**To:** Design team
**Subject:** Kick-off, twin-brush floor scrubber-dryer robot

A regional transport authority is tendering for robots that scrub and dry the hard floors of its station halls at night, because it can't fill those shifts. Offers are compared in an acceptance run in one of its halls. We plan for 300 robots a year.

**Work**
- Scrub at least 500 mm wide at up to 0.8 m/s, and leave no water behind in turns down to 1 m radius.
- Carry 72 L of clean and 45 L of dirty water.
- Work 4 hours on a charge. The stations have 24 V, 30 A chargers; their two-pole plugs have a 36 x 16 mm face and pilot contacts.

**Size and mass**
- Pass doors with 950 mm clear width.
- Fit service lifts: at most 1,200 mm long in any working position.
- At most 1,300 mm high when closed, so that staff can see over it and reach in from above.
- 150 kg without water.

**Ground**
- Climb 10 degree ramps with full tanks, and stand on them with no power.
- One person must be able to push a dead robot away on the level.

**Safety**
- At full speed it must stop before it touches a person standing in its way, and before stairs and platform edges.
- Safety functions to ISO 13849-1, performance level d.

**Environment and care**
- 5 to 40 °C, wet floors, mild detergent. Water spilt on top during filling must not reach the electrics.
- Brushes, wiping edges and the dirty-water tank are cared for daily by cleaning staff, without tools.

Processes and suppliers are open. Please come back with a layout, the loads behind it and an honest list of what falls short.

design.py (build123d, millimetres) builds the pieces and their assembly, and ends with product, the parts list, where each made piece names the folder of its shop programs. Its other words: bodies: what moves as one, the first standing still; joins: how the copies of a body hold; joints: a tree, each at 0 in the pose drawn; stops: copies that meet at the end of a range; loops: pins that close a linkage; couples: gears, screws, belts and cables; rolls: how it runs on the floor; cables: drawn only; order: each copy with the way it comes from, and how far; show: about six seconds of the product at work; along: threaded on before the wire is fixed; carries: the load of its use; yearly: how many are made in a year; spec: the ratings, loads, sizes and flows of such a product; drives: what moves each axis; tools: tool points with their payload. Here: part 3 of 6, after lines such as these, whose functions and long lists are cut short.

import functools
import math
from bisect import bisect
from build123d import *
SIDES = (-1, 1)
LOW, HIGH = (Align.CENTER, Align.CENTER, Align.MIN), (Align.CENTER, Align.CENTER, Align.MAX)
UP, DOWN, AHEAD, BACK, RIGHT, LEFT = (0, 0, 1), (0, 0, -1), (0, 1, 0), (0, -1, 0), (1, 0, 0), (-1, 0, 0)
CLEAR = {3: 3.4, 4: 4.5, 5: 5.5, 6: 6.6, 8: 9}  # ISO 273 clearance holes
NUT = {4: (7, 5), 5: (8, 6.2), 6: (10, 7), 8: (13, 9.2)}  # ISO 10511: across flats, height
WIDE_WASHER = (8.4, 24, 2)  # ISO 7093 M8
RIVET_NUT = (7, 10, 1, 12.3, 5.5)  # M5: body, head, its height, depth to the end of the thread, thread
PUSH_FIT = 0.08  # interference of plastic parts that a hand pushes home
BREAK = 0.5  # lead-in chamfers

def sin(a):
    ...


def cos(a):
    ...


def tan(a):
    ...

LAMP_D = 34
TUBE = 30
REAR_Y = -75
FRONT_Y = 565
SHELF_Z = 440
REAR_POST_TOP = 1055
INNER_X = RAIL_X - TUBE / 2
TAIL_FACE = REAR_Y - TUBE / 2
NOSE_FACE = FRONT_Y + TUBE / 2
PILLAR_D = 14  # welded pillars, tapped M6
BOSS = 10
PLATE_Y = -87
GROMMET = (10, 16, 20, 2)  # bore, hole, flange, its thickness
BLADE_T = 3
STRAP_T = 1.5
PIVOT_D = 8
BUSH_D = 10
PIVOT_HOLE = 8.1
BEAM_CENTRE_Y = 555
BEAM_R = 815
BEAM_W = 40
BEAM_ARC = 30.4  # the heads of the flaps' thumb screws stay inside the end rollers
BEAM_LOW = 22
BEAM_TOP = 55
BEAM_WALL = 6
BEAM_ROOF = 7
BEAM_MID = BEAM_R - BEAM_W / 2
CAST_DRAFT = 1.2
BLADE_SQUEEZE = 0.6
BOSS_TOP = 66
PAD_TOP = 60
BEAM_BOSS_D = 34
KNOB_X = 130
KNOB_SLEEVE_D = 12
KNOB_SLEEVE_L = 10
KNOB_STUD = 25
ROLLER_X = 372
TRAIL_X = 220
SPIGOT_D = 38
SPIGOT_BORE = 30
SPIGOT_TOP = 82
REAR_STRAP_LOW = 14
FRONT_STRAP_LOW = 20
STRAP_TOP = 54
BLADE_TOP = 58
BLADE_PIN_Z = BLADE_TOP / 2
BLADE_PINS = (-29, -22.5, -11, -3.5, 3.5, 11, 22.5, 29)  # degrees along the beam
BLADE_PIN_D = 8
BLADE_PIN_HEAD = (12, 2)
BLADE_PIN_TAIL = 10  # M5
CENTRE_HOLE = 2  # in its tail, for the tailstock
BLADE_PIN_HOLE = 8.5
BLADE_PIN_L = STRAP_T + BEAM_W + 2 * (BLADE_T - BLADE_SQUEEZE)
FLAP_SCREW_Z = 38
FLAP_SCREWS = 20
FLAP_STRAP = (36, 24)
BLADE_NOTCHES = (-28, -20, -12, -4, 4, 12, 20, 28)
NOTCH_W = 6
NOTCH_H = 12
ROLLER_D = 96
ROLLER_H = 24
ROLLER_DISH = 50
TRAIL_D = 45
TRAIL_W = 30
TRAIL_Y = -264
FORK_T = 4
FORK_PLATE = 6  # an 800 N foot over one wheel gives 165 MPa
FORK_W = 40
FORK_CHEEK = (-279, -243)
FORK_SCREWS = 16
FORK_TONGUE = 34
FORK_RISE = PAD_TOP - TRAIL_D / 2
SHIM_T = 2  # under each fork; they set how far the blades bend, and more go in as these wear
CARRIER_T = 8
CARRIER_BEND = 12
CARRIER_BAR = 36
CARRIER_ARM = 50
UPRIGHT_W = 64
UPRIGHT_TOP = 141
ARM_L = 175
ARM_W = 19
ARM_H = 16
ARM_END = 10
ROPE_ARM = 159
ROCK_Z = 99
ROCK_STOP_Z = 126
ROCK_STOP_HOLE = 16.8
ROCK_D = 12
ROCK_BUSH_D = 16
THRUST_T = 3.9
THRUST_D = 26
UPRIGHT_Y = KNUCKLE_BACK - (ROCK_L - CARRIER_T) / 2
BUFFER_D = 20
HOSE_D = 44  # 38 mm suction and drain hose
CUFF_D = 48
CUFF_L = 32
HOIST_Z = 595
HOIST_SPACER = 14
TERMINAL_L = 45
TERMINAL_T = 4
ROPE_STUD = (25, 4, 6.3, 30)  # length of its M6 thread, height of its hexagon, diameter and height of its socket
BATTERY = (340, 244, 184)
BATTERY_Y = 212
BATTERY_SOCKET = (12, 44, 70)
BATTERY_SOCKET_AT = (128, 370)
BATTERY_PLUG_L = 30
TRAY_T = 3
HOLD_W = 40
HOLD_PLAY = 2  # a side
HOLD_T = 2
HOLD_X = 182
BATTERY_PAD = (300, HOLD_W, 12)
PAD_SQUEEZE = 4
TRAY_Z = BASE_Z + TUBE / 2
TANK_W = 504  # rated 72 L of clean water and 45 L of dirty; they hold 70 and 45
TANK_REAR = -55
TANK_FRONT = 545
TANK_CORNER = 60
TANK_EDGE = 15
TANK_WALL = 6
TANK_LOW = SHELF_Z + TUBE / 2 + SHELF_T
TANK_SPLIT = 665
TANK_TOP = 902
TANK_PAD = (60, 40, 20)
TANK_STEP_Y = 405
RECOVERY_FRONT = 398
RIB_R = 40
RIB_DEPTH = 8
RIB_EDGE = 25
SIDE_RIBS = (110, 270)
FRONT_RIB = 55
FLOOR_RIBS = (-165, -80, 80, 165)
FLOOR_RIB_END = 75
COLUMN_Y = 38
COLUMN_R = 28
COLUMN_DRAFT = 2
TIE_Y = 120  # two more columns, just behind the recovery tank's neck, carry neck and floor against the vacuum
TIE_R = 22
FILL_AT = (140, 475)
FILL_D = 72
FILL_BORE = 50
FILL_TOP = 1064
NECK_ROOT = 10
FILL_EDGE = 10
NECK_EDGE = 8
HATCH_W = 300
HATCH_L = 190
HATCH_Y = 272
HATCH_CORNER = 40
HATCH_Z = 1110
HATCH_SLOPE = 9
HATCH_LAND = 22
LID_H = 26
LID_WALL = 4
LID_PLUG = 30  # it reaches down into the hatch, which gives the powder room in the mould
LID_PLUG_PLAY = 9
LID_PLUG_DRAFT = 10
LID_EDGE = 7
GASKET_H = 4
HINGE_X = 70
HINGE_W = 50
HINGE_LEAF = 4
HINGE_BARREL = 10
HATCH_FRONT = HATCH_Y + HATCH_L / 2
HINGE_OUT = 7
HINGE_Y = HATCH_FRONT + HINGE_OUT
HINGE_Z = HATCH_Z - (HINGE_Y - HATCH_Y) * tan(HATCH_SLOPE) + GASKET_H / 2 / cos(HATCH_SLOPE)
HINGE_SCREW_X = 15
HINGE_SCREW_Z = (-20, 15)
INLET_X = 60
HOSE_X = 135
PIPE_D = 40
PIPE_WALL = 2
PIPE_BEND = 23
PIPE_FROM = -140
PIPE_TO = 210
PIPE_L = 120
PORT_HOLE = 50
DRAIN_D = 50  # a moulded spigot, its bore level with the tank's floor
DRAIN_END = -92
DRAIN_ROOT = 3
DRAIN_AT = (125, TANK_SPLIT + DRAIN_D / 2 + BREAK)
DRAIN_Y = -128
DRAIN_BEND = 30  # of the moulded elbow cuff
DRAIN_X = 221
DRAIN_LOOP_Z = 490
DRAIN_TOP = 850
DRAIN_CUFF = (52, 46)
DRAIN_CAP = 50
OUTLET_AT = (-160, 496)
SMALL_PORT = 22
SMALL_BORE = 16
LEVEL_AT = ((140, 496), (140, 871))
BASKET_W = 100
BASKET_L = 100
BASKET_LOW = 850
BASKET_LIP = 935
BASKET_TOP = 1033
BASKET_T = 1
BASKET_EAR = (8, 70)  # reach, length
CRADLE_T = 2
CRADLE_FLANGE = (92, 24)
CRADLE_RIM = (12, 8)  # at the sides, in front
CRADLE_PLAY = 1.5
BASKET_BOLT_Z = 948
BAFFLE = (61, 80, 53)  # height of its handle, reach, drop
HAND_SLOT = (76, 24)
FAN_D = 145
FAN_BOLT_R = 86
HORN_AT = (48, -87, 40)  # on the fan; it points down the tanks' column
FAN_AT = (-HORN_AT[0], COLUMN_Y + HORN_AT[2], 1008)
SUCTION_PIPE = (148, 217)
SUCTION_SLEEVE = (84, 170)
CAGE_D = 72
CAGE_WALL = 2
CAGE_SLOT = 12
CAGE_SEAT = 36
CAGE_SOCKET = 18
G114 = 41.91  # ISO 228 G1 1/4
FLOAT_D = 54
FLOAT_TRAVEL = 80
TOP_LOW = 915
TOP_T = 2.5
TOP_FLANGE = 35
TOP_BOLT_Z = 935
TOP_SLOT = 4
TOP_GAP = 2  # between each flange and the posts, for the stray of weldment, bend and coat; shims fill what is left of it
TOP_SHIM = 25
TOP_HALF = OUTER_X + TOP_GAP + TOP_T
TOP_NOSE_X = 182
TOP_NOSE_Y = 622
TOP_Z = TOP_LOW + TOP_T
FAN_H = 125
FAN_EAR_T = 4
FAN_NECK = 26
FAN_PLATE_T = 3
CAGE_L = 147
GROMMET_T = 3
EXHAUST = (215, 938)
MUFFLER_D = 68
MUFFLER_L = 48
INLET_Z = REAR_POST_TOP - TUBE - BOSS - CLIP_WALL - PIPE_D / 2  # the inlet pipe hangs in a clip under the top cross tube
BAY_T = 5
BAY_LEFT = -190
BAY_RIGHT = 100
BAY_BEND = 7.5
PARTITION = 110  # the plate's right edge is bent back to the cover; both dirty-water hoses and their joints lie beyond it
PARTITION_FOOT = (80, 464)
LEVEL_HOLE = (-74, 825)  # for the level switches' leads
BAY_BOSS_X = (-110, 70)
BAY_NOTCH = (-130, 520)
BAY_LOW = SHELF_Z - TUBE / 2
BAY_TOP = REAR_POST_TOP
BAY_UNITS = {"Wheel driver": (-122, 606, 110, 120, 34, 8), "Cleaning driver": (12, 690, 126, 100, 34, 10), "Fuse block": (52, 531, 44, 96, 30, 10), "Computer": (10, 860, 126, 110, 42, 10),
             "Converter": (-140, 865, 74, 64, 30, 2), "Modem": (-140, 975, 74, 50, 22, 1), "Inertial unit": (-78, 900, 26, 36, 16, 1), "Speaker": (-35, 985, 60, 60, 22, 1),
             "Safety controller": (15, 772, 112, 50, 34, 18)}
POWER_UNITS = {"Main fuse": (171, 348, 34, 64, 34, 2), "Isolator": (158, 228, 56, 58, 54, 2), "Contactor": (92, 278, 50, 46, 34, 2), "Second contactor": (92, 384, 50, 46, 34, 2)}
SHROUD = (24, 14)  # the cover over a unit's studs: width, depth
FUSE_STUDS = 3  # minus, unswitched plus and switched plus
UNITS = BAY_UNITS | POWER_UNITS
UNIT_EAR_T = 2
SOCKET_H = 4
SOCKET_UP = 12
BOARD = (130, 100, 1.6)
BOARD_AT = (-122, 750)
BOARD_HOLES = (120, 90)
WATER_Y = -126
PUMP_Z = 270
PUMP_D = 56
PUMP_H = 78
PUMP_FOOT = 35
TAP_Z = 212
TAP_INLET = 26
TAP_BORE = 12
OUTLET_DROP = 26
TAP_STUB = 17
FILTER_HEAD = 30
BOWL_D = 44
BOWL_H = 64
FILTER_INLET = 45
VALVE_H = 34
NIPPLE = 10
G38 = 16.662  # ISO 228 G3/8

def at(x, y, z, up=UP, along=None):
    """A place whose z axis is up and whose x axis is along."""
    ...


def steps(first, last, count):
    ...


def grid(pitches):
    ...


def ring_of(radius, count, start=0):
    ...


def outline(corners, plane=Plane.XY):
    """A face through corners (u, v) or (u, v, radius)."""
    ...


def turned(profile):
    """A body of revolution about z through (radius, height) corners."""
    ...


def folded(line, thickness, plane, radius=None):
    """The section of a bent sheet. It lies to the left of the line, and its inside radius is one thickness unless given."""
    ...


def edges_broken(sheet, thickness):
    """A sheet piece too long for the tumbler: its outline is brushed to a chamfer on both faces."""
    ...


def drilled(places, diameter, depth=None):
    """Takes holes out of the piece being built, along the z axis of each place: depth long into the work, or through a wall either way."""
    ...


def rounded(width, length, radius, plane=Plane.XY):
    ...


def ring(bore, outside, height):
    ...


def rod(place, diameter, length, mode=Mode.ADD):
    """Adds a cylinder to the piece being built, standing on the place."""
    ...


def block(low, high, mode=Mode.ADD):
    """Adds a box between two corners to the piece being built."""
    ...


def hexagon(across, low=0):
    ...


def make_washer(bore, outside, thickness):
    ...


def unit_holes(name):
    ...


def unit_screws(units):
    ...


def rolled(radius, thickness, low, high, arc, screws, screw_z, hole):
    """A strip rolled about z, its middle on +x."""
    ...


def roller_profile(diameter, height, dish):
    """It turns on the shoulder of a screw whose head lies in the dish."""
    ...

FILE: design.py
def rock_bush_profile():
    """One goes into the carrier from each side; the flange lies under z = 0."""
    bore, r = ROCK_D / 2 + 0.05, ROCK_BUSH_D / 2 - 0.05
    return [(bore, -THRUST_T), (THRUST_D / 2, -THRUST_T), (THRUST_D / 2, 0), (r, 0), (r, THRUST_T - BREAK), (r - BREAK, THRUST_T), (bore, THRUST_T)]


def make_rock_bush():
    with BuildPart() as bush:
        add(turned(rock_bush_profile()))
    return bush.part


def make_rope_terminal():
    """An eye about z; the rope is spliced into its socket and leaves along -y."""
    with BuildPart() as terminal:
        with BuildSketch():
            Circle(9)
            Rectangle(8, 18, align=(Align.CENTER, Align.MAX))
            Circle(4.15, mode=Mode.SUBTRACT)
        extrude(amount=TERMINAL_T)
        rod(at(0, -16, TERMINAL_T / 2, BACK), 5.6, TERMINAL_L - 16)
    return terminal.part


def make_rope_stud():
    """The fibre rope comes with eye and stud spliced on. The stud drops through the upper arm and takes a nut; its hexagon seats on z = 0."""
    length, head, socket, high = ROPE_STUD
    with BuildPart() as stud:
        add(turned([(0, -length), (3 - BREAK, -length), (3, BREAK - length), (3, 0), (socket / 2, 0), (socket / 2, high), (0, high)]))
        extrude(hexagon(NUT[6][0]), head)
    return stud.part


def make_hoist_spacer():
    return make_washer(CLEAR[8], PILLAR_D, HOIST_SPACER)


def make_squeegee_arm():
    with BuildPart() as arm:
        Box(ARM_L + 2 * ARM_END, ARM_H, ARM_W)
        drilled([Pos(s * ARM_L / 2, 0) for s in SIDES], BUSH_D)
        drilled([at(ARM_L / 2 - ROPE_ARM, 0, 0, AHEAD)], CLEAR[6])  # for the stud on the hoist's rope
    return arm.part


def beam_y(x):
    return BEAM_CENTRE_Y - math.sqrt(BEAM_MID ** 2 - x ** 2)


CARRIER_ROOT = UPRIGHT_Y - CARRIER_T - CARRIER_BEND


def carrier_forks():
    half, tip = KNOB_X + CARRIER_ARM / 2, beam_y(KNOB_X) - 20
    side = [(half, CARRIER_ROOT, 20), (half, tip, 14), (half - CARRIER_ARM, tip, 14), (half - CARRIER_ARM, CARRIER_ROOT - CARRIER_BAR, 14)]
    with BuildPart() as forks:
        extrude(outline(side + [(-x, y, r) for x, y, r in side[::-1]]), CARRIER_T)
        with BuildSketch():
            with Locations(*[(s * KNOB_X, tip) for s in SIDES]):
                SlotCenterToCenter(2 * (beam_y(KNOB_X) - tip), KNOB_SLEEVE_D + 1, rotation=90)
        extrude(amount=CARRIER_T, mode=Mode.SUBTRACT)
    return forks.part


def carrier_upright():
    with BuildPart() as upright:
        extrude(folded([(CARRIER_ROOT - 1, 0), (UPRIGHT_Y, 0), (UPRIGHT_Y, UPRIGHT_TOP - BOSS_TOP)], CARRIER_T, Plane.YZ, CARRIER_BEND), UPRIGHT_W / 2, both=True)
        fillet(upright.edges().filter_by(Axis.Y).group_by(Axis.Z)[-1], 16)
        drilled([at(0, UPRIGHT_Y, ROCK_Z - BOSS_TOP, AHEAD)], ROCK_BUSH_D, CARRIER_T)
        drilled([at(0, UPRIGHT_Y, ROCK_STOP_Z - BOSS_TOP, AHEAD)], ROCK_STOP_HOLE, CARRIER_T)
    return upright.part


def make_carrier():
    """Two forks take the beam's knobs; the upright rocks on the knuckle between the walls of its stop hole."""
    with BuildPart() as carrier:
        add(edges_broken(carrier_forks(), CARRIER_T))
        add(edges_broken(carrier_upright(), CARRIER_T))
    return carrier.part


def on_beam(turn, radius, z, way=1):
    """A place that looks out of the beam's rear face, or with way = -1 out of its front face."""
    return at(radius * sin(turn), BEAM_CENTRE_Y - radius * cos(turn), z, (way * sin(turn), -way * cos(turn), 0))


def beam_end(side):
    """The end face, with its y axis up."""
    return Plane(on_beam(side * BEAM_ARC, BEAM_MID, BEAM_LOW).position, (-sin(BEAM_ARC), side * cos(BEAM_ARC), 0), (side * cos(BEAM_ARC), sin(BEAM_ARC), tan(CAST_DRAFT)))


def beam_form(wall, top, edge=0):
    """A curved bar that leans in by the draft on all four sides."""
    front, rear, lean = BEAM_R - BEAM_W + wall, BEAM_R - wall, (top - BEAM_LOW) * tan(CAST_DRAFT)
    with BuildPart() as form:
        add(turned([(front, BEAM_LOW), (rear, BEAM_LOW), (rear - lean, top, edge), (front + lean, top, edge)]).moved(Pos(0, BEAM_CENTRE_Y)))
        for s in SIDES:
            split(bisect_by=beam_end(s).offset(-wall), keep=Keep.BOTTOM)
    return form.part


BEAM_BOSSES = [(0, SPIGOT_D, SPIGOT_TOP)] + [(s * x, BEAM_BOSS_D, top) for x, top in ((KNOB_X, BOSS_TOP), (TRAIL_X, PAD_TOP), (ROLLER_X, PAD_TOP)) for s in SIDES]
FORK_HOLES = [(s * TRAIL_X, beam_y(TRAIL_X) + k * FORK_SCREWS / 2) for s in SIDES for k in SIDES]
BEAM_TAPS = [(s * x, beam_y(x), top, d) for x, top, d in ((KNOB_X, BOSS_TOP, 8), (ROLLER_X, PAD_TOP, 6)) for s in SIDES] + [(*p, PAD_TOP, 5) for p in FORK_HOLES]
BEAM_ENDS = [beam_end(s).location * Pos(0, FLAP_SCREW_Z - BEAM_LOW) for s in SIDES]
BLADE_HOLES = [on_beam(turn, BEAM_R, BLADE_PIN_Z) for turn in BLADE_PINS]
FLAP_HOLES = [end * Pos(s * FLAP_SCREWS / 2, 0) for end in BEAM_ENDS for s in SIDES]


def beam_outside():
    with BuildPart() as beam:
        add(beam_form(0, BEAM_TOP))
        for x, d, top in BEAM_BOSSES:
            with Locations((x, beam_y(x), BEAM_TOP)):
                Cone(d / 2, d / 2 - (top - BEAM_TOP) * tan(CAST_DRAFT), top - BEAM_TOP, align=LOW)
    return beam.part


def suction_channel():
    """The beam is solid under its spigot, so that the mouth lies close over the floor."""
    half, lean = SPIGOT_D / 2, (BEAM_TOP - BEAM_LOW) * tan(CAST_DRAFT)
    with BuildPart() as hollow:
        add(beam_form(BEAM_WALL, BEAM_TOP - BEAM_ROOF, 3))
        extrude(outline([(-half, BEAM_LOW), (half, BEAM_LOW), (half + lean, BEAM_TOP), (-half - lean, BEAM_TOP)], Plane.XZ), BEAM_R, both=True, mode=Mode.SUBTRACT)
    return hollow.part


def make_squeegee_beam():
    with BuildPart() as beam:
        add(beam_outside())
        add(suction_channel(), mode=Mode.SUBTRACT)
        drilled([Pos(0, beam_y(0), SPIGOT_TOP)], SPIGOT_BORE, SPIGOT_TOP - BEAM_LOW)
        for x, y, top, d in BEAM_TAPS:
            drilled([Pos(x, y, top)], d, top - BEAM_LOW)
        drilled(BLADE_HOLES, BLADE_PIN_HOLE, BEAM_W + 1)
        drilled(FLAP_HOLES, 4, BEAM_WALL + 2)
    return beam.part


BLADE_PLACE = Location((0, BEAM_CENTRE_Y, 0), (0, 0, -90))
REAR_BLADE_R, FRONT_BLADE_R = BEAM_R - BLADE_SQUEEZE, BEAM_R - BEAM_W + BLADE_SQUEEZE - BLADE_T
REAR_BLADE = (REAR_BLADE_R, BLADE_T, 0, BLADE_TOP, 2 * BEAM_ARC, BLADE_PINS, BLADE_PIN_Z, BLADE_PIN_HOLE)
FRONT_BLADE = (FRONT_BLADE_R, BLADE_T, 0, BLADE_TOP, 2 * BEAM_ARC, BLADE_PINS, BLADE_PIN_Z, BLADE_PIN_HOLE)
REAR_STRAP = (REAR_BLADE_R + BLADE_T, STRAP_T, REAR_STRAP_LOW, STRAP_TOP, 2 * BEAM_ARC, BLADE_PINS, BLADE_PIN_Z, BLADE_PIN_HOLE)
FRONT_STRAP = (FRONT_BLADE_R - STRAP_T, STRAP_T, FRONT_STRAP_LOW, STRAP_TOP, 2 * BEAM_ARC, BLADE_PINS, BLADE_PIN_Z, CLEAR[5])


def make_rear_blade():
    return rolled(*REAR_BLADE)


def make_front_blade():
    """Water and air come in through the notches, which both edges have."""
    with BuildPart() as blade:
        add(rolled(*FRONT_BLADE))
        with Locations(*[Rot(0, 0, turn) * Pos(FRONT_BLADE_R, 0, z) for turn in BLADE_NOTCHES for z in (0, BLADE_TOP - NOTCH_H)]):
            Box(4 * BLADE_T, NOTCH_W, NOTCH_H, align=LOW, mode=Mode.SUBTRACT)
    return blade.part


def make_rear_strap():
    return edges_broken(rolled(*REAR_STRAP), STRAP_T)


def make_front_strap():
    return edges_broken(rolled(*FRONT_STRAP), STRAP_T)


def blade_pin_profile():
    """Its head bears on z = 0."""
    (head, high), r, tip = BLADE_PIN_HEAD, BLADE_PIN_D / 2, -BLADE_PIN_L - BLADE_PIN_TAIL
    return [(0, tip + CENTRE_HOLE / 2), (CENTRE_HOLE / 2, tip), (2.5 - BREAK, tip), (2.5, tip + BREAK), (2.5, -BLADE_PIN_L), (r, -BLADE_PIN_L), (r, 0), (head / 2, 0), (head / 2, high), (0, high)]


def make_blade_pin():
    """The wing nut draws the front strap against its shoulder, which leaves the blades squeezed by a fifth."""
    with BuildPart() as pin:
        add(turned(blade_pin_profile()))
    return pin.part

def make_end_flap():
    """It closes the room between the blades, so that the air comes in by the notches.."""
    with BuildPart() as flap:
        block((-BEAM_W / 2, -FLAP_SCREW_Z, 0), (BEAM_W / 2, STRAP_TOP - FLAP_SCREW_Z, BLADE_T))
        drilled([Pos(s * FLAP_SCREWS / 2, 0) for s in SIDES], CLEAR[4])
    return flap.part


def make_flap_strap():
    with BuildPart() as strap:
        extrude(rounded(*FLAP_STRAP, 3), STRAP_T)
        drilled([Pos(s * FLAP_SCREWS / 2, 0) for s in SIDES], CLEAR[4])
    return strap.part


def make_end_roller():
    with BuildPart() as roller:
        add(turned(roller_profile(ROLLER_D, ROLLER_H, ROLLER_DISH)))
    return roller.part


def make_wheel_fork():
    """The plate that carries the two cheeks, about the wheel's axle. Welded, as the brake can't fold so narrow a fork"""
    half, (rear, front), screws = FORK_W / 2, [y - TRAIL_Y for y in FORK_CHEEK], [y - TRAIL_Y for _, y in FORK_HOLES[:2]]
    side = [(half, rear, 2), (half, front + 1, 2), (FORK_TONGUE / 2, front + 3 * FORK_T, 6), (FORK_TONGUE / 2, screws[1] + 9, 10)]
    with BuildPart() as fork:
        extrude(outline(side + [(-x, *rest) for x, *rest in side[::-1]], Plane.XY.offset(FORK_RISE)), FORK_PLATE, dir=UP)
        drilled([Pos(0, y, FORK_RISE) for y in screws], CLEAR[5])
    return fork.part


def make_fork_cheek():
    rear, front = [y - TRAIL_Y for y in FORK_CHEEK]
    with BuildPart() as cheek:
        extrude(outline([(rear + 2, FORK_RISE), (rear + 2, -11, 12), (front - 1, -11, 12), (front - 1, FORK_RISE)]), FORK_T, dir=UP)
        drilled([Pos()], PIVOT_HOLE)
    return cheek.part


def make_fork_shim():
    with BuildPart() as shim:
        extrude(rounded(FORK_TONGUE, FORK_TONGUE, 10), SHIM_T)
        drilled([Pos(0, s * FORK_SCREWS / 2) for s in SIDES], CLEAR[5])
    return shim.part


TRAIL_WHEEL = [(PIVOT_D / 2 + 0.1, -TRAIL_W / 2), (TRAIL_D / 2, -TRAIL_W / 2, 4), (TRAIL_D / 2, TRAIL_W / 2, 4), (PIVOT_D / 2 + 0.1, TRAIL_W / 2)]


def make_squeegee_wheel():
    with BuildPart() as wheel:
        add(turned(TRAIL_WHEEL))
    return wheel.part


def make_star_knob():
    with BuildPart() as knob:
        add(turned([(0, -KNOB_STUD), (4, -KNOB_STUD), (4, 0), (9, 0), (9, 12), (20, 15), (20, 26, 4), (0, 26)]))
        drilled([Pos(*p, 20) for p in ring_of(23, 7)], 13)
    return knob.part


def make_knob_sleeve():
    return make_washer(WIDE_WASHER[0], KNOB_SLEEVE_D, KNOB_SLEEVE_L)


def make_hose_cuff():
    with BuildPart() as cuff:
        add(turned([(SPIGOT_D / 2 - 1, 0), (CUFF_D / 2, 0, 2), (CUFF_D / 2, CUFF_L, 2), (SPIGOT_D / 2 - 1, CUFF_L)]))
    return cuff.part


# ======== Battery, tanks and air side

BATTERY_Z = TRAY_Z + TRAY_T
BATTERY_PLUG = at(BATTERY[0] / 2 + BATTERY_SOCKET[0], *BATTERY_SOCKET_AT, RIGHT)


def make_battery():
    """Its socket looks out to the right, the way it slides out."""
    deep, wide, high = BATTERY_SOCKET
    face = Plane(Pos(0, -BATTERY_Y, -BATTERY_Z) * BATTERY_PLUG)
    with BuildPart() as battery:
        extrude(rounded(*BATTERY[:2], 8), BATTERY[2])
        extrude(rounded(wide, high, 4, face), deep, dir=LEFT)
        extrude(outline(plug_nose(), face), deep - 2, dir=LEFT, mode=Mode.SUBTRACT)
    return battery.part


def plug_nose(more=0):
    """One corner is cut off, as a key."""
    u, v = [(size + more) / 2 - 4 for size in BATTERY_SOCKET[1:]]
    return [(-u, -v), (u, -v), (u, v - 8), (u - 8, v), (-u, v)]


def make_battery_plug():
    with BuildPart() as plug:
        extrude(rounded(*BATTERY_SOCKET[1:], 4), BATTERY_PLUG_L)
        extrude(outline(plug_nose(PUSH_FIT / 2)), BATTERY_SOCKET[0] - 3, dir=DOWN)
    return plug.part


def make_battery_strap():
    half, toe, top = BATTERY[0] / 2 + HOLD_PLAY, HOLD_X + 10, BATTERY[2] + BATTERY_PAD[2] - PAD_SQUEEZE
    with BuildPart() as strap:
        extrude(folded([(-toe, 0), (-half, 0), (-half, top), (half, top), (half, 0), (toe, 0)], HOLD_T, Plane.XZ), HOLD_W / 2, both=True)
        drilled([Pos(s * HOLD_X, 0) for s in SIDES], CLEAR[6])
    return strap.part


def make_battery_pad():
    """Firm sponge, drawn free. The strap squeezes it by 4, give or take the 2 by which the case strays: 350 N or more, which holds the pack against 1.5 g."""
    with BuildPart() as pad:
        Box(*BATTERY_PAD, align=LOW)
    return pad.part


def tank_block(front, low, inset, ribs=()):
    """Upright ribs stiffen its walls."""
    out = RIB_R - RIB_DEPTH
    with BuildPart() as tank:
        with BuildSketch(Plane.XY.offset(low + inset)) as plan:
            add(Pos(0, (TANK_REAR + front) / 2) * rounded(TANK_W - 2 * inset, front - TANK_REAR - 2 * inset, TANK_CORNER - inset))
            corners = plan.vertices()
            with Locations(*[(s * (TANK_W / 2 + out), y) for s in SIDES for y in SIDE_RIBS], *[(x, front + out) for x in ribs]):
                Circle(RIB_R + inset, mode=Mode.SUBTRACT)
            fillet([v for v in plan.vertices() if min(v.distance(c) for c in corners) > 1], RIB_EDGE - inset)
        extrude(amount=TANK_TOP - low - 2 * inset)
    return tank.part


def sharp_edges(shape):
    normals = {}
    for face in shape.faces():
        for edge in face.edges():
            normals.setdefault(edge, []).append(face.normal_at(edge @ 0.5))
    return [edge for edge, pair in normals.items() if pair[0].dot(pair[-1]) < 0.99]


def floor_ribs(front, low, inset):
    """Presses beads into the floor of the tank being built. They run toward its outlet."""
    r, end = RIB_R + inset, (front - TANK_REAR) / 2 - FLOOR_RIB_END
    with BuildPart() as bead:
        with BuildSketch(Plane.XZ):
            SlotCenterToCenter(2 * end, 2 * r, rotation=90)
            split(bisect_by=Plane.YZ)
        revolve(axis=Axis.Z)
    for x in FLOOR_RIBS:
        add(bead.part.moved(at(x, (TANK_REAR + front) / 2, low + RIB_DEPTH - RIB_R, AHEAD, DOWN)), mode=Mode.SUBTRACT)


def tank_column(low, parting, top, inset, place=(0, COLUMN_Y), r=COLUMN_R):
    """The hollow of a column that ties a tank's floor to its roof; the middle one lets the exhaust hose down. It narrows to the mould's parting."""
    low, top, edge, waist = low + inset, top - inset, TANK_EDGE - inset, r + inset
    foot, mouth = [waist + abs(z - parting) * tan(COLUMN_DRAFT) for z in (low, top)]
    rim = max(foot, mouth) + edge + 1
    return turned([(0, low - 1), (rim, low - 1), (rim, low), (foot, low, edge), (waist, parting), (mouth, top, edge), (rim, top), (rim, top + 1), (0, top + 1)]).moved(Pos(*place))


CLEAN_PARTING, RECOVERY_PARTING = (TANK_LOW + TANK_SPLIT) / 2, DRAIN_AT[1]


def clean_form(inset):
    """L-shaped: the recovery tank sits in its step."""
    step, r = TANK_STEP_Y + inset, FILL_D / 2 - inset
    with BuildPart() as form:
        add(tank_block(TANK_FRONT, TANK_LOW, inset, (-FRONT_RIB, FRONT_RIB)))
        extrude(outline([(TANK_REAR - 9, TANK_SPLIT - inset), (step, TANK_SPLIT - inset, TANK_EDGE + 5 + inset), (step, FILL_TOP), (TANK_REAR - 9, FILL_TOP)], Plane.YZ), TANK_W, both=True, mode=Mode.SUBTRACT)
        fillet(sharp_edges(form.part), TANK_EDGE - inset)
        floor_ribs(TANK_FRONT, TANK_LOW, inset)
        fillet(sharp_edges(form.part), RIB_EDGE - inset)
        root = TANK_TOP - inset
        add(turned([(0, root - 1), (r + NECK_ROOT + inset + 1, root - 1), (r + NECK_ROOT + inset + 1, root), (r, root, NECK_ROOT + inset), (r, FILL_TOP - inset, FILL_EDGE - inset), (0, FILL_TOP - inset)]).moved(Pos(*FILL_AT)))
        add(tank_column(TANK_LOW, CLEAN_PARTING, TANK_SPLIT, inset), mode=Mode.SUBTRACT)
    return form.part


def in_tank_wall(x, z):
    return at(x, TANK_REAR, z, BACK)


CLEAN_HOLES = [(in_tank_wall(*OUTLET_AT), SMALL_PORT), (in_tank_wall(*LEVEL_AT[0]), SMALL_PORT), (Pos(*FILL_AT, FILL_TOP), FILL_BORE)]


def make_clean_tank():
    with BuildPart() as tank:
        add(clean_form(0))
        add(clean_form(TANK_WALL), mode=Mode.SUBTRACT)
        for place, d in CLEAN_HOLES:
            drilled([place], d, TANK_WALL + 1)
    return tank.part


HATCH = Location((0, HATCH_Y, HATCH_Z), (-HATCH_SLOPE, 0, 0))
HATCH_REAR = HATCH_Y - HATCH_L / 2
LID = Location((0, HINGE_Y, HINGE_Z), (-HATCH_SLOPE, 0, 0))
HINGE_SPOTS = [s * HINGE_X + k * HINGE_SCREW_X for s in SIDES for k in SIDES]
BASKET_BOLTS = [at(INLET_X + s * 35, HATCH_REAR, BASKET_BOLT_Z, BACK) for s in SIDES]


def recovery_form(inset):
    with BuildPart() as form:
        add(tank_block(RECOVERY_FRONT, TANK_SPLIT, inset))
        fillet(sharp_edges(form.part), TANK_EDGE - inset)
        floor_ribs(RECOVERY_FRONT, TANK_SPLIT, inset)
        fillet(sharp_edges(form.part), RIB_EDGE - inset)
        extrude(Pos(0, HATCH_Y, TANK_TOP - inset) * rounded(HATCH_W - 2 * inset, HATCH_L - 2 * inset, HATCH_CORNER - inset), HATCH_Z)
        split(bisect_by=Plane(HATCH).offset(-inset), keep=Keep.BOTTOM)
        fillet([e for e in sharp_edges(form.part) if e.center().Z < TANK_TOP + 1], NECK_ROOT + inset)
        fillet(sharp_edges(form.part), NECK_EDGE - inset)
        add(tank_column(TANK_SPLIT, RECOVERY_PARTING, TANK_TOP, inset), mode=Mode.SUBTRACT)
        for x in FLOOR_RIBS[1:-1]:  # these stand on the inner beads, and their feet blend into them
            add(tank_column(TANK_SPLIT - 2 * TANK_EDGE, RECOVERY_PARTING, TANK_TOP, inset, (x, TIE_Y), TIE_R), mode=Mode.SUBTRACT)
        fillet(sharp_edges(form.part), TANK_EDGE - inset)
        r, reach = DRAIN_D / 2 - inset, TANK_REAR - DRAIN_END - inset
        add(turned([(0, -TANK_EDGE - 5), (r, -TANK_EDGE - 5), (r, reach, NECK_EDGE - inset), (0, reach)]).moved(in_tank_wall(*DRAIN_AT)))
        fillet([e for e in sharp_edges(form.part) if e.center().Y < TANK_REAR + TANK_EDGE], DRAIN_ROOT + inset)
    return form.part


def hatch_opening(grown=0):
    return rounded(HATCH_W - 2 * (HATCH_LAND - grown), HATCH_L - 2 * (HATCH_LAND - grown), HATCH_CORNER - HATCH_LAND + grown)


LARGE_PORTS = [at(x, HATCH_REAR, z, BACK) for x, z in (FAN_AT[::2], (INLET_X, INLET_Z))]
RECOVERY_HOLES = [(at(DRAIN_AT[0], DRAIN_END, DRAIN_AT[1], BACK), DRAIN_D - 2 * NECK_EDGE), (in_tank_wall(*LEVEL_AT[1]), SMALL_PORT), *[(p, PORT_HOLE) for p in LARGE_PORTS],
                  *[(p, RIVET_NUT[0]) for p in BASKET_BOLTS], *[(at(x, HATCH_FRONT, HINGE_Z + HINGE_SCREW_Z[0], AHEAD), RIVET_NUT[0]) for x in HINGE_SPOTS]]


def make_recovery_tank():
    with BuildPart() as tank:
        add(recovery_form(0))
        add(recovery_form(TANK_WALL), mode=Mode.SUBTRACT)
        extrude(Pos(0, HATCH_Y, HATCH_Z) * hatch_opening(), 30, both=True, mode=Mode.SUBTRACT)
        for place, d in RECOVERY_HOLES:
            drilled([place], d, TANK_WALL + 1)
    return tank.part


def make_hatch_seal():
    """Its lips grip the hatch's edge, and the vacuum draws the lid down on it by a fifth. Its hollow bulb is drawn solid"""
    with BuildPart() as seal:
        extrude(Pos(0, 0, -TANK_WALL - 2) * hatch_opening(10), TANK_WALL + 2 + 1.25 * GASKET_H)
        extrude(hatch_opening(-2), 20, both=True, mode=Mode.SUBTRACT)
        extrude(Pos(0, 0, -0.3) * (hatch_opening(11) - hatch_opening(0.5)), TANK_WALL - 0.6, dir=DOWN, mode=Mode.SUBTRACT)
    return seal.part


def lid_form(inset):
    """About its hinge."""
    under, less = Pos(0, -HINGE_OUT - HATCH_L / 2, GASKET_H / 2 + inset), HATCH_LAND + LID_PLUG_PLAY + inset
    with BuildPart() as form:
        extrude(under * rounded(HATCH_W - 2 * inset, HATCH_L - 2 * inset, HATCH_CORNER - inset), LID_H - 2 * inset)
        fillet(sharp_edges(form.part), LID_EDGE - inset)
        extrude(under * rounded(HATCH_W - 2 * less, HATCH_L - 2 * less, HATCH_CORNER - 15 - inset), LID_PLUG, dir=DOWN, taper=LID_PLUG_DRAFT)
        fillet(form.faces().sort_by(Axis.Z)[0].edges(), LID_EDGE - inset)
        fillet(sharp_edges(form.part), 3 + inset)
    return form.part


LID_HOLES = [(at(x, -HINGE_OUT, HINGE_SCREW_Z[1], AHEAD), RIVET_NUT[0]) for x in HINGE_SPOTS]


def make_lid():
    with BuildPart() as lid:
        add(lid_form(0))
        add(lid_form(LID_WALL), mode=Mode.SUBTRACT)
        for place, d in LID_HOLES:
            drilled([place], d, LID_WALL + 1)
    return lid.part


def make_hinge_leaf(moving):
    """One half of a torque hinge along x: the fixed leaf carries the pin, the moving one the middle knuckle."""
    z, way, knuckle = HINGE_SCREW_Z[moving], 1 if moving else -1, HINGE_W / 5
    with BuildPart() as leaf:
        block((-HINGE_W / 2, RIVET_NUT[2] - HINGE_OUT, way * HINGE_OUT), (HINGE_W / 2, HINGE_LEAF - HINGE_OUT, z + way * 7))
        for a, b in [(-knuckle, knuckle)] if moving else [(-HINGE_W / 2, -knuckle - 0.1), (knuckle + 0.1, HINGE_W / 2)]:
            rod(at(a, 0, 0, RIGHT), HINGE_BARREL, b - a)
            block((a, -HINGE_OUT + 1, 0), (b, HINGE_LEAF - HINGE_OUT, way * HINGE_OUT))
        rod(at(-HINGE_W / 2, 0, 0, RIGHT), 5 + 0.05 * moving, HINGE_W, Mode.SUBTRACT if moving else Mode.ADD)
        drilled([at(s * HINGE_SCREW_X, 0, z, AHEAD) for s in SIDES], CLEAR[5])
    return leaf.part


def make_filler_cap():
    with BuildPart() as cap:
        add(turned([(FILL_BORE / 2 - 3, -14), (FILL_BORE / 2 - 1, -14), (FILL_BORE / 2 + 1, -TANK_WALL - 2), (FILL_BORE / 2 + 0.2, -TANK_WALL - 1), (FILL_BORE / 2 + 0.2, 0), (FILL_D / 2, 0), (FILL_D / 2, 14, 4), (0, 14), (0, 6), (FILL_BORE / 2 - 3, 6)]))
        drilled([Pos()], 2)  # vent
    return cap.part


def make_grommet(hole, bore):
    """Tank grommet: the flange lies on z = 0, the bead behind the wall."""
    r = hole / 2
    with BuildPart() as grommet:
        add(turned([(bore / 2 - 0.3, GROMMET_T), (r + 4, GROMMET_T), (r + 4, 0), (r + 0.2, 0), (r + 0.2, -TANK_WALL), (r + 1, -TANK_WALL - 1), (r - 1, -TANK_WALL - 5), (bore / 2 - 0.3, -TANK_WALL - 5)]))
    return grommet.part


def make_cable_grommet(plate):
    """The plate lies under z = 0, and the tapered bead springs out behind it."""
    (bore, hole, flange), lip = [d / 2 for d in GROMMET[:3]], GROMMET[3]
    with BuildPart() as grommet:
        add(turned([(bore, lip), (flange, lip, 1), (flange, 0), (hole, 0), (hole, -plate), (hole + 0.8, -plate - 0.5), (hole - 1, -plate - 2 * lip), (bore, -plate - 2 * lip)]))
    return grommet.part


def barb():
    """The ridge on a stub, behind a small grommet; the tank's outer face is z = 0."""
    r, back = SMALL_BORE / 2, -TANK_WALL - 5.3
    return turned([(r - 1, back), (r + 0.8, back), (r, back - 4), (r - 1, back - 4)])


def make_level_switch():
    with BuildPart() as switch:
        rod(Pos(0, 0, -70), SMALL_BORE, 73)
        add(barb())
        extrude(hexagon(22, 3), 10)
    return switch.part


def make_inlet_pipe():
    return make_washer(PIPE_D - 2 * PIPE_WALL, PIPE_D, PIPE_L)


def make_suction_pipe():
    return make_washer(PIPE_D - 2 * PIPE_WALL, PIPE_D, SUCTION_PIPE[1] - SUCTION_PIPE[0])


def make_suction_sleeve():
    """It takes up the tank's scatter and the fan's shake."""
    return make_washer(PIPE_D - 1, CUFF_D, SUCTION_SLEEVE[1] - SUCTION_SLEEVE[0])


def swept_tube(path, bore, outside):
    with BuildPart() as tube:
        with BuildSketch(Plane(path @ 0, z_dir=path % 0)):
            Circle(outside / 2)
            Circle(bore / 2, mode=Mode.SUBTRACT)
        sweep(path=path)
    return tube.part


def pipe_socket():
    """A solvent-weld socket along z; the pipe ends on z = 0."""
    r = PIPE_D / 2
    return turned([(r - 3, -3), (r + 4, -3), (r + 4, 26), (r + 0.05, 26), (r + 0.05, 0), (r - 3, 0)])


def make_elbow(reach, drop, hose_tail=0):
    """Its socket looks along +y, and its tail down: a hose tail, or else a thread."""
    with BuildPart() as elbow:
        with BuildLine(Plane.YZ) as path:
            FilletPolyline((reach, 0), (0, 0), (0, -drop), radius=PIPE_BEND)
        add(swept_tube(path.wire(), PIPE_D - 6, PIPE_D))
        add(pipe_socket().moved(at(0, reach, 0, AHEAD)))
        if hose_tail:
            add(ring(SPIGOT_D, PIPE_D + 2, hose_tail).moved(Pos(0, 0, -drop)), mode=Mode.SUBTRACT)
        else:
            add(ring(PIPE_D - 2, G114, CAGE_SOCKET + 2).moved(Pos(0, 0, -drop)))
    return elbow.part


def make_inlet_offset():
    """Two bends of 45 degrees. They carry the pipe across to the wet side of the bay's partition."""
    aside, length = HOSE_X - INLET_X, PIPE_TO - PIPE_FROM - 2 * PIPE_L
    straight = (length - aside) / 2
    with BuildPart() as bends:
        with BuildLine() as path:
            FilletPolyline((0, 0), (0, -straight), (aside, straight - length), (aside, -length), radius=PIPE_BEND)
        add(swept_tube(path.wire(), PIPE_D - 6, PIPE_D))
        for place in (at(0, 0, 0, AHEAD), at(aside, -length, 0, BACK)):
            add(pipe_socket().moved(place))
    return bends.part


def make_basket():
    """It drops in through the hatch. Its two ears lie on the rim of its cradle, and its back stands at the inlet pipe's end."""
    half, tall, lip, bend, (ear, span) = BASKET_W / 2, BASKET_TOP - BASKET_LOW, BASKET_LIP - BASKET_LOW, 2 * BASKET_T + 1, BASKET_EAR
    middle, side = Plane.XZ.offset(-BASKET_L / 2), lip - BASKET_T
    with BuildPart() as basket:
        extrude(folded([(0, tall), (0, 0), (BASKET_L, 0), (BASKET_L, side)], BASKET_T, Plane.YZ), half - bend, both=True)
        extrude(folded([(-half, side), (-half, 0), (half, 0), (half, side)], BASKET_T, middle), BASKET_L / 2 - bend, both=True)
        extrude(folded([(-half - ear, lip), (-half, lip), (-half, 0), (half, 0), (half, lip), (half + ear, lip)], BASKET_T, middle), span / 2, both=True)
        for plane, length, reach in ((Plane.XY.shift_origin((0, BASKET_L / 2, 0)), BASKET_L - 30, 2), (Plane.YZ.shift_origin((0, BASKET_L / 2, lip / 2)), lip - 30, BASKET_W)):
            with BuildSketch(plane):
                with GridLocations(10, 0, 9, 1):
                    SlotOverall(length, 3, rotation=90)
            extrude(amount=reach, both=True, mode=Mode.SUBTRACT)
        drilled([at(0, 0, INLET_Z - BASKET_LOW, BACK)], PIPE_D - 2 * PIPE_WALL, BASKET_T)
    return basket.part


def make_baffle():
    """The dirty water strikes it and falls into the basket. It is welded to the basket's back, and its top is the handle."""
    tab, reach, drop = BAFFLE
    with BuildPart() as baffle:
        extrude(folded([(reach, -drop), (reach, 0), (0, 0), (0, tab)], BASKET_T, Plane.YZ), BASKET_W / 2 - 5, both=True)
        fillet(baffle.edges().filter_by(Axis.Y).group_by(Axis.Z)[-1], 12)
        with BuildSketch(Plane.XZ):
            with Locations((0, tab - 8 - HAND_SLOT[1] / 2)):
                SlotOverall(*HAND_SLOT)
        extrude(amount=BASKET_T, both=True, mode=Mode.SUBTRACT)
    return baffle.part


def make_basket_cradle():
    """A frame round the basket. It stays in the tank, screwed to the neck's rear wall."""
    (wide, high), (side, front), low = CRADLE_FLANGE, CRADLE_RIM, BASKET_LIP - CRADLE_T
    back, half, tip = HATCH_REAR + TANK_WALL + RIVET_NUT[2], BASKET_W / 2 + CRADLE_PLAY + side, PIPE_TO + BASKET_L + CRADLE_PLAY + front
    neck = back + 4 * CRADLE_T
    right = [(wide / 2, neck, 0), (half, PIPE_TO - side / 2, 10), (half, tip, 8)]
    with BuildPart() as cradle:
        extrude(folded([(back, low + high), (back, low), (neck, low)], CRADLE_T, Plane.YZ.offset(INLET_X)), wide / 2, both=True)
        extrude(Pos(INLET_X, 0, low) * outline(right + [(-x, y, r) for x, y, r in right[::-1]]), CRADLE_T)
        extrude(Pos(INLET_X, PIPE_TO + BASKET_L / 2, low) * rounded(BASKET_W + 2 * CRADLE_PLAY, BASKET_L + 2 * CRADLE_PLAY, 3), CRADLE_T, mode=Mode.SUBTRACT)
        drilled(BASKET_BOLTS, CLEAR[5])
    return cradle.part


FLOAT_REST = CAGE_WALL + FLOAT_D / 2 - CAGE_L


def make_float_cage():
    """It hangs under the lid and screws off its elbow by hand. The air comes in above the 25 g ball: with the tank at its full switch, 30 L/s lift it with 0.06 N.
    The mesh sleeve over its slots is left out"""
    r, seat, tail = CAGE_D / 2, CAGE_SEAT / 2, G114 / 2
    under = FLOAT_REST + FLOAT_TRAVEL + math.sqrt((FLOAT_D / 2) ** 2 - seat ** 2)
    with BuildPart() as cage:
        add(turned([(0, -CAGE_L), (r, -CAGE_L), (r, under + CAGE_WALL), (tail + 3, under + CAGE_WALL), (tail + 3, CAGE_SOCKET), (tail + 1, CAGE_SOCKET), (tail, CAGE_SOCKET - 1), (tail, 0), (seat, 0),
                    (seat, under), (r - CAGE_WALL, under), (r - CAGE_WALL, CAGE_WALL - CAGE_L), (0, CAGE_WALL - CAGE_L)]))
        with Locations(*[Rot(0, 0, turn) * Pos(0, 0, 8 - CAGE_L) for turn in steps(0, 150, 5)]):
            Box(CAGE_D + 2, CAGE_SLOT, CAGE_L + under - 16, align=LOW, mode=Mode.SUBTRACT)
    return cage.part


def make_float_ball():
    with BuildPart() as ball:
        Sphere(FLOAT_D / 2)
    return ball.part


FAN_PLACE, FAN_EARS = at(*FAN_AT, BACK), ring_of(FAN_BOLT_R, 3, 90)


def make_fan():
    """Two-stage bypass fan on three ears, with an inlet tube and a tangential horn."""
    r, bore, horn = FAN_D / 2, PIPE_D / 2 - PIPE_WALL, at(*HORN_AT, BACK)
    with BuildPart() as fan:
        add(turned([(bore, -FAN_NECK), (PIPE_D / 2, -FAN_NECK), (PIPE_D / 2, 0), (r, 0), (r, 66, 8), (45, 72), (45, FAN_H, 8), (0, FAN_H), (0, 10), (bore, 10)]))
        with BuildSketch():
            with PolarLocations(FAN_BOLT_R - 10, 3, 90):
                SlotCenterToCenter(20, BUFFER_D)
        extrude(amount=FAN_EAR_T)
        rod(horn * FLIP, SPIGOT_D, -HORN_AT[1] - 10)
        drilled([horn], SPIGOT_D - 4, 50)
        drilled([Pos(*p) for p in FAN_EARS], CLEAR[6])
    return fan.part


def make_fan_plate():
    """About the fan's axis; it stands on the top deck."""
    low, (x, z), edge = TOP_Z - FAN_AT[2], FAN_EARS[2], PILLAR_D / 2 + 4
    side = [(x + edge, low, 0), (x + edge, z + 3, 8), (edge, FAN_BOLT_R + edge, 8)]
    with BuildPart() as plate:
        extrude(outline(side + [(-u, v, r) for u, v, r in side[::-1]]), FAN_PLATE_T)
        drilled([Pos()], CUFF_D + 14)
    return plate.part


def make_exhaust_hose():
    """It takes the fan's wet air down through both tanks and lets it out at the floor, under the frame."""
    length, bore = EXHAUST[1] - EXHAUST[0], SPIGOT_D / 2
    cuff = length - CUFF_L
    with BuildPart() as hose:
        add(turned([(bore, 0), (HOSE_D / 2, 0), (HOSE_D / 2, cuff), (CUFF_D / 2, cuff), (CUFF_D / 2, length), (bore - BREAK, length), (bore - BREAK, cuff), (bore, cuff)]))
    return hose.part


def make_muffler():
    return make_washer(HOSE_D - 1, MUFFLER_D, MUFFLER_L)


def make_tank_pad():
    """Drawn free. The top deck squeezes it by 7, give or take the 4.5 by which the stacked tanks stray."""
    with BuildPart() as pad:
        extrude(rounded(*TANK_PAD[:2], 5), TANK_PAD[2])
    return pad.part


def make_top_deck():
    """It lies on the front cross tube, is screwed to the posts, and holds both tanks down through foam pads."""
    half, rear, front = TOP_HALF, REAR_Y + TUBE / 2 + 2, FRONT_Y - TUBE / 2 - 2
    with BuildPart() as deck:
        extrude(folded([(-half, TOP_FLANGE), (-half, 0), (half, 0), (half, TOP_FLANGE)], TOP_T, Plane.XZ.offset(-rear)), front - rear, dir=AHEAD)
        for s in SIDES:
            extrude(Plane.YZ.offset(s * (half - TOP_T)) * outline([(TAIL_FACE, 2 * TOP_T, 5), (NOSE_FACE, 2 * TOP_T, 5), (NOSE_FACE, TOP_FLANGE, 5), (TAIL_FACE, TOP_FLANGE, 5)]), TOP_T, dir=(s, 0, 0))
        with BuildSketch(Plane.YZ):
            with Locations(*[(y, TOP_BOLT_Z - TOP_LOW) for y in (REAR_Y, FRONT_Y)]):
                SlotCenterToCenter(TOP_SLOT, CLEAR[6], rotation=90)
        extrude(amount=half, both=True, mode=Mode.SUBTRACT)
        extrude(outline([(-TOP_NOSE_X, front), (TOP_NOSE_X, front), (TOP_NOSE_X, TOP_NOSE_Y, 50), (-TOP_NOSE_X, TOP_NOSE_Y, 50)]), TOP_T)
        extrude(Pos(0, HATCH_Y) * rounded(HATCH_W + 2 * NECK_ROOT + 4, HATCH_L + 2 * NECK_ROOT + 4, HATCH_CORNER + NECK_ROOT + 2), TOP_T, mode=Mode.SUBTRACT)
        drilled([Pos(*FILL_AT)], FILL_D + 2 * NECK_ROOT + 2)
        drilled([Pos(0, COLUMN_Y)], 2 * COLUMN_R + 20)  # the exhaust hose passes with its clamp
    return deck.part


def make_top_shim():
    """It drops over its screw."""
    with BuildPart() as shim:
        with BuildSketch():
            RectangleRounded(TOP_SHIM, TOP_SHIM, 2)
            with Locations((0, -TOP_SHIM / 2)):
                SlotCenterToCenter(TOP_SHIM, CLEAR[6], rotation=90, mode=Mode.SUBTRACT)
        extrude(amount=TOP_GAP)
    return shim.part


def make_drain_hose():
    """A moulded elbow cuff turns it down behind the tank; it hangs in a loop and stands up in its clip. Laid down, it empties the tank."""
    (x, z), loop, cuff = DRAIN_AT, (DRAIN_X - DRAIN_AT[0]) / 2, TANK_REAR - DRAIN_END
    mouth = (x, DRAIN_Y, z - DRAIN_BEND - CUFF_L)
    with BuildPart() as hose:
        with BuildLine() as elbow:
            FilletPolyline((x, DRAIN_END - 2, z), (x, DRAIN_Y, z), mouth, radius=DRAIN_BEND)
        with BuildSketch(Plane(in_tank_wall(x, z)).offset(cuff + 2)):
            Circle(CUFF_D / 2)
            Circle(SPIGOT_D / 2, mode=Mode.SUBTRACT)
        sweep(path=elbow.line)
        with BuildLine() as path:
            Line(mouth, (x, DRAIN_Y, DRAIN_LOOP_Z + loop))
            ThreePointArc((x, DRAIN_Y, DRAIN_LOOP_Z + loop), (x + loop, DRAIN_Y, DRAIN_LOOP_Z), (DRAIN_X, DRAIN_Y, DRAIN_LOOP_Z + loop))
            Line((DRAIN_X, DRAIN_Y, DRAIN_LOOP_Z + loop), (DRAIN_X, DRAIN_Y, DRAIN_TOP))
        with BuildSketch(Plane(mouth)):
            Circle(HOSE_D / 2)
            Circle(SPIGOT_D / 2, mode=Mode.SUBTRACT)
        sweep(path=path.line)
        r = DRAIN_D / 2
        add(turned([(r - BREAK, 4), (r + 4, 4), (r + 4, cuff + 4, 3), (SPIGOT_D / 2 - BREAK, cuff + 4), (SPIGOT_D / 2 - BREAK, cuff), (r - BREAK, cuff)]).moved(in_tank_wall(x, z)))
        add(turned([(SPIGOT_D / 2, -2), (DRAIN_CUFF[0] / 2, -2, 3), (DRAIN_CUFF[0] / 2, DRAIN_CUFF[1]), (SPIGOT_D / 2, DRAIN_CUFF[1])]).moved(Pos(DRAIN_X, DRAIN_Y, DRAIN_TOP)))
    return hose.part


def make_drain_cap():
    r = DRAIN_CUFF[0] / 2
    with BuildPart() as cap:
        add(turned([(0, -18), (SPIGOT_D / 2 - 1, -18), (SPIGOT_D / 2 + 0.3, -14), (SPIGOT_D / 2 + 0.3, 0), (r + 4, 0, 2), (r + 4, 22, 6), (r - 4, 26), (r - 6, DRAIN_CAP, 6), (0, DRAIN_CAP)]))
    return cap.part


def make_hose_clip():
    """Its mouth looks out to the right, through the gap between the rear cover and the band."""
    foot, screw = INNER_X - BOSS - DRAIN_X, REAR_Y - DRAIN_Y
    with BuildPart() as clip:
        add(ring(HOSE_D - 0.6, HOSE_D + 5, 16).moved(Pos(0, 0, -8)))
        block((0, -19, -8), (HOSE_D, 19, 8), Mode.SUBTRACT)
        block((foot - 3, -8, -8), (foot, screw + 9, 8))
        block((foot, -8, -8), (-HOSE_D / 2, 8, 8))
        drilled([at(foot, screw, 0, RIGHT)], CLEAR[6], 3)
    return clip.part


# ======== Water train

def make_tank_outlet():
    """Its stub looks along +y, its push-in port down."""
    reach = TANK_REAR - WATER_Y
    with BuildPart() as outlet:
        rod(at(0, 0, 0, AHEAD), SMALL_BORE, reach + TAP_STUB)
        add(barb().moved(at(0, reach, 0, BACK)))
        rod(at(0, 0, 0, AHEAD), SMALL_PORT, reach - 3)
        Sphere(SMALL_PORT / 2 + 1)
        rod(at(0, 0, 0, DOWN), SMALL_PORT - 1, OUTLET_DROP)
        rod(at(0, 0, 0, AHEAD), TAP_BORE, reach + TAP_STUB, Mode.SUBTRACT)
        rod(at(0, 0, 7, DOWN), TAP_BORE + 1, OUTLET_DROP + 7, Mode.SUBTRACT)
    return outlet.part


TAP_RISE = PUMP_Z - FILTER_HEAD - TAP_Z


def make_tap():
    """Three-way ball valve under the strainer's inlet, below the rear cover's edge: run, shut, and drain through its tail, which empties the tank in 7 minutes."""
    with BuildPart() as tap:
        block((-12, -14, -16), (12, 12, TAP_RISE))
        rod(Pos(0, 0, TAP_RISE), G38, NIPPLE)
        rod(at(0, 0, 0, DOWN), SMALL_BORE, 34)
        block((-9, 0, -9), (9, TAP_INLET, 9))
        rod(Pos(0, TAP_INLET, -11), SMALL_PORT, TAP_RISE + 9)
        rod(Pos(0, 0, -8), 10, TAP_RISE + NIPPLE + 8, Mode.SUBTRACT)
        rod(at(0, 0, 0, AHEAD), TAP_BORE - 1, TAP_INLET, Mode.SUBTRACT)
        rod(Pos(0, TAP_INLET, -7), TAP_BORE, TAP_RISE + 7, Mode.SUBTRACT)
        drilled([at(0, 0, -34, DOWN)], TAP_BORE, 22)
        drilled([at(0, -14, 0, BACK)], 8.1, 8)
        drilled([at(0, -10, 0, BACK)], 12.1, 4)  # for the collar of the lever's stem
    return tap.part


def make_tap_lever():
    with BuildPart() as lever:
        rod(Pos(0, 0, -7.9), 8, 8)
        rod(Pos(0, 0, -7.9), 12, 3.8)
        with BuildSketch(Plane.XY.offset(0.1)):
            SlotCenterPoint((0, -9), (0, 0), 14)
        extrude(amount=9)
    return lever.part


def make_pump():
    """Its inlet looks down at the origin."""
    foot = PLATE_Y - WATER_Y
    with BuildPart() as pump:
        add(turned([(0, 0), (PUMP_D / 2, 0, 4), (PUMP_D / 2, PUMP_H, 4), (0, PUMP_H)]))
        block((-14, 0, 12), (14, foot, PUMP_H - 12))
        block((-PUMP_FOOT - 7, foot - UNIT_EAR_T, PUMP_H / 2 - 12), (PUMP_FOOT + 7, foot, PUMP_H / 2 + 12))
        drilled([at(s * PUMP_FOOT, foot, PUMP_H / 2, AHEAD) for s in SIDES], CLEAR[4], UNIT_EAR_T)
        drilled([at(0, 0, 0, DOWN), Pos(0, 0, PUMP_H)], G38, NIPPLE + 2)
    return pump.part


def make_filter_head():
    with BuildPart() as head:
        rod(at(0, 0, 0, DOWN), BOWL_D + 4, FILTER_HEAD)
        rod(Pos(), G38, NIPPLE)
        block((-FILTER_INLET - 9, -9, 4 - FILTER_HEAD), (0, 9, -8))
        rod(Pos(-FILTER_INLET, 0, -FILTER_HEAD), 24, FILTER_HEAD - 6)
        drilled([Pos(0, 0, NIPPLE)], 8, 30)
        drilled([at(-FILTER_INLET, 0, -FILTER_HEAD, DOWN)], G38, NIPPLE + 2)
    return head.part


def make_filter_bowl():
    r = BOWL_D / 2
    with BuildPart() as bowl:
        add(turned([(0, -BOWL_H), (r, -BOWL_H, 12), (r, 0), (r - 2, 0), (r - 2, 2 - BOWL_H, 10), (0, 2 - BOWL_H)]))
    return bowl.part


VALVE_OUTLETS = (7.5, -7.5)  # side by side, at one height


def make_water_valve():
    with BuildPart() as valve:
        block((-14, -15, 0), (14, 15, VALVE_H))
        rod(at(0, 0, 0, DOWN), G38, NIPPLE)
        rod(at(0, -14, VALVE_H / 2, BACK), 28, 28)  # coil
        for y in VALVE_OUTLETS:
            rod(at(14, y, VALVE_H / 2, RIGHT), 14, 18)
    return valve.part


# ======== Electrics

def socket_spot(name, k):
    _, _, width, height, _, count = UNITS[name]
    row = min(count, (width - 4) // 12)
    return (k % row - (row - 1) / 2) * (width - 4) / row, SOCKET_UP * (1 + 2 * (k // row)) - height / 2

def make_unit(name):
    """A bought box on two ears, with its rows of sockets and the cover over its studs."""
    _, _, width, height, depth, count = UNITS[name]
    with BuildPart() as unit:
        extrude(rounded(width, height, 4), depth)
        with BuildSketch():
            SlotCenterPoint((0, 0), unit_holes(name)[1], 12)
        extrude(amount=UNIT_EAR_T)
        drilled([Pos(*p) for p in unit_holes(name)], CLEAR[4])
        if name == "Isolator":  # its knob lies under the rear cover's edge
            block((-22, -22, depth), (22, -10, depth + 22))
        elif name in POWER_UNITS:
            extrude(Pos(0, 0, depth) * rounded(SHROUD[0], height, 4), SHROUD[1])
        else:
            with Locations(*[(*socket_spot(name, k), depth) for k in range(FUSE_STUDS * (name == "Fuse block"), count)]):
                Box(10, 12, SOCKET_H, align=LOW)
        if name == "Fuse block":
            extrude(Pos(0, (SHROUD[0] - height) / 2, depth) * rounded(width, SHROUD[0], 4), SHROUD[1])
        if height >= 100:  # cooling fins
            with Locations((0, SOCKET_UP + 4, depth)):
                with GridLocations(10, 0, 9, 1):
                    Box(6, height - 2 * SOCKET_UP - 8, 10, align=HIGH, mode=Mode.SUBTRACT)
        if name == "Speaker":
            drilled([Pos(0, 10, depth)], 34, 3)
    return unit.part


BAY_BOSSES = [(x, z) for z in (SHELF_Z, REAR_POST_TOP - TUBE / 2) for x in BAY_BOSS_X]
BOARD_SCREWS = [(BOARD_AT[0] + u, BOARD_AT[1] + v) for u, v in grid(BOARD_HOLES)]


def make_bay_plate():
    (foot, low), flat = PARTITION_FOOT, BAY_RIGHT - BAY_T - BAY_BEND
    with BuildPart() as plate:
        extrude(outline([(BAY_NOTCH[0], BAY_LOW, 6), (foot, BAY_LOW, 6), (foot, low, 3), (flat, low), (flat, BAY_TOP), (BAY_LEFT, BAY_TOP, 6), (BAY_LEFT, BAY_NOTCH[1], 6), (*BAY_NOTCH, 10)]), BAY_T)
        extrude(folded([(flat - 1, 0), (BAY_RIGHT, 0), (BAY_RIGHT, PARTITION)], BAY_T, Plane.XZ.offset(-low), BAY_BEND), BAY_TOP - low, dir=AHEAD)
        drilled([Pos(*p) for p in BAY_BOSSES], CLEAR[6])
        drilled([Pos(0, HOIST_Z)], CLEAR[8])
        drilled([Pos(*p) for p in unit_screws(BAY_UNITS)], 4)
        drilled([Pos(*p) for p in BOARD_SCREWS], 3)
        drilled([Pos(*LEVEL_HOLE)], GROMMET[1])
    return plate.part


def make_motion_board():
    with BuildPart() as board:
        Box(*BOARD, align=LOW)
        drilled([Pos(*p) for p in grid(BOARD_HOLES)], 3.2)
    return board.part


def make_lamp():
    """Panel lamp with a domed lens and an M22 body."""
    with BuildPart() as lamp:
        add(turned([(0, -24), (11, -24), (11, 0), (LAMP_D / 2, 0), (LAMP_D / 2, 3), (LAMP_D / 4, 8, 14), (0, 8)]))
    return lamp.part
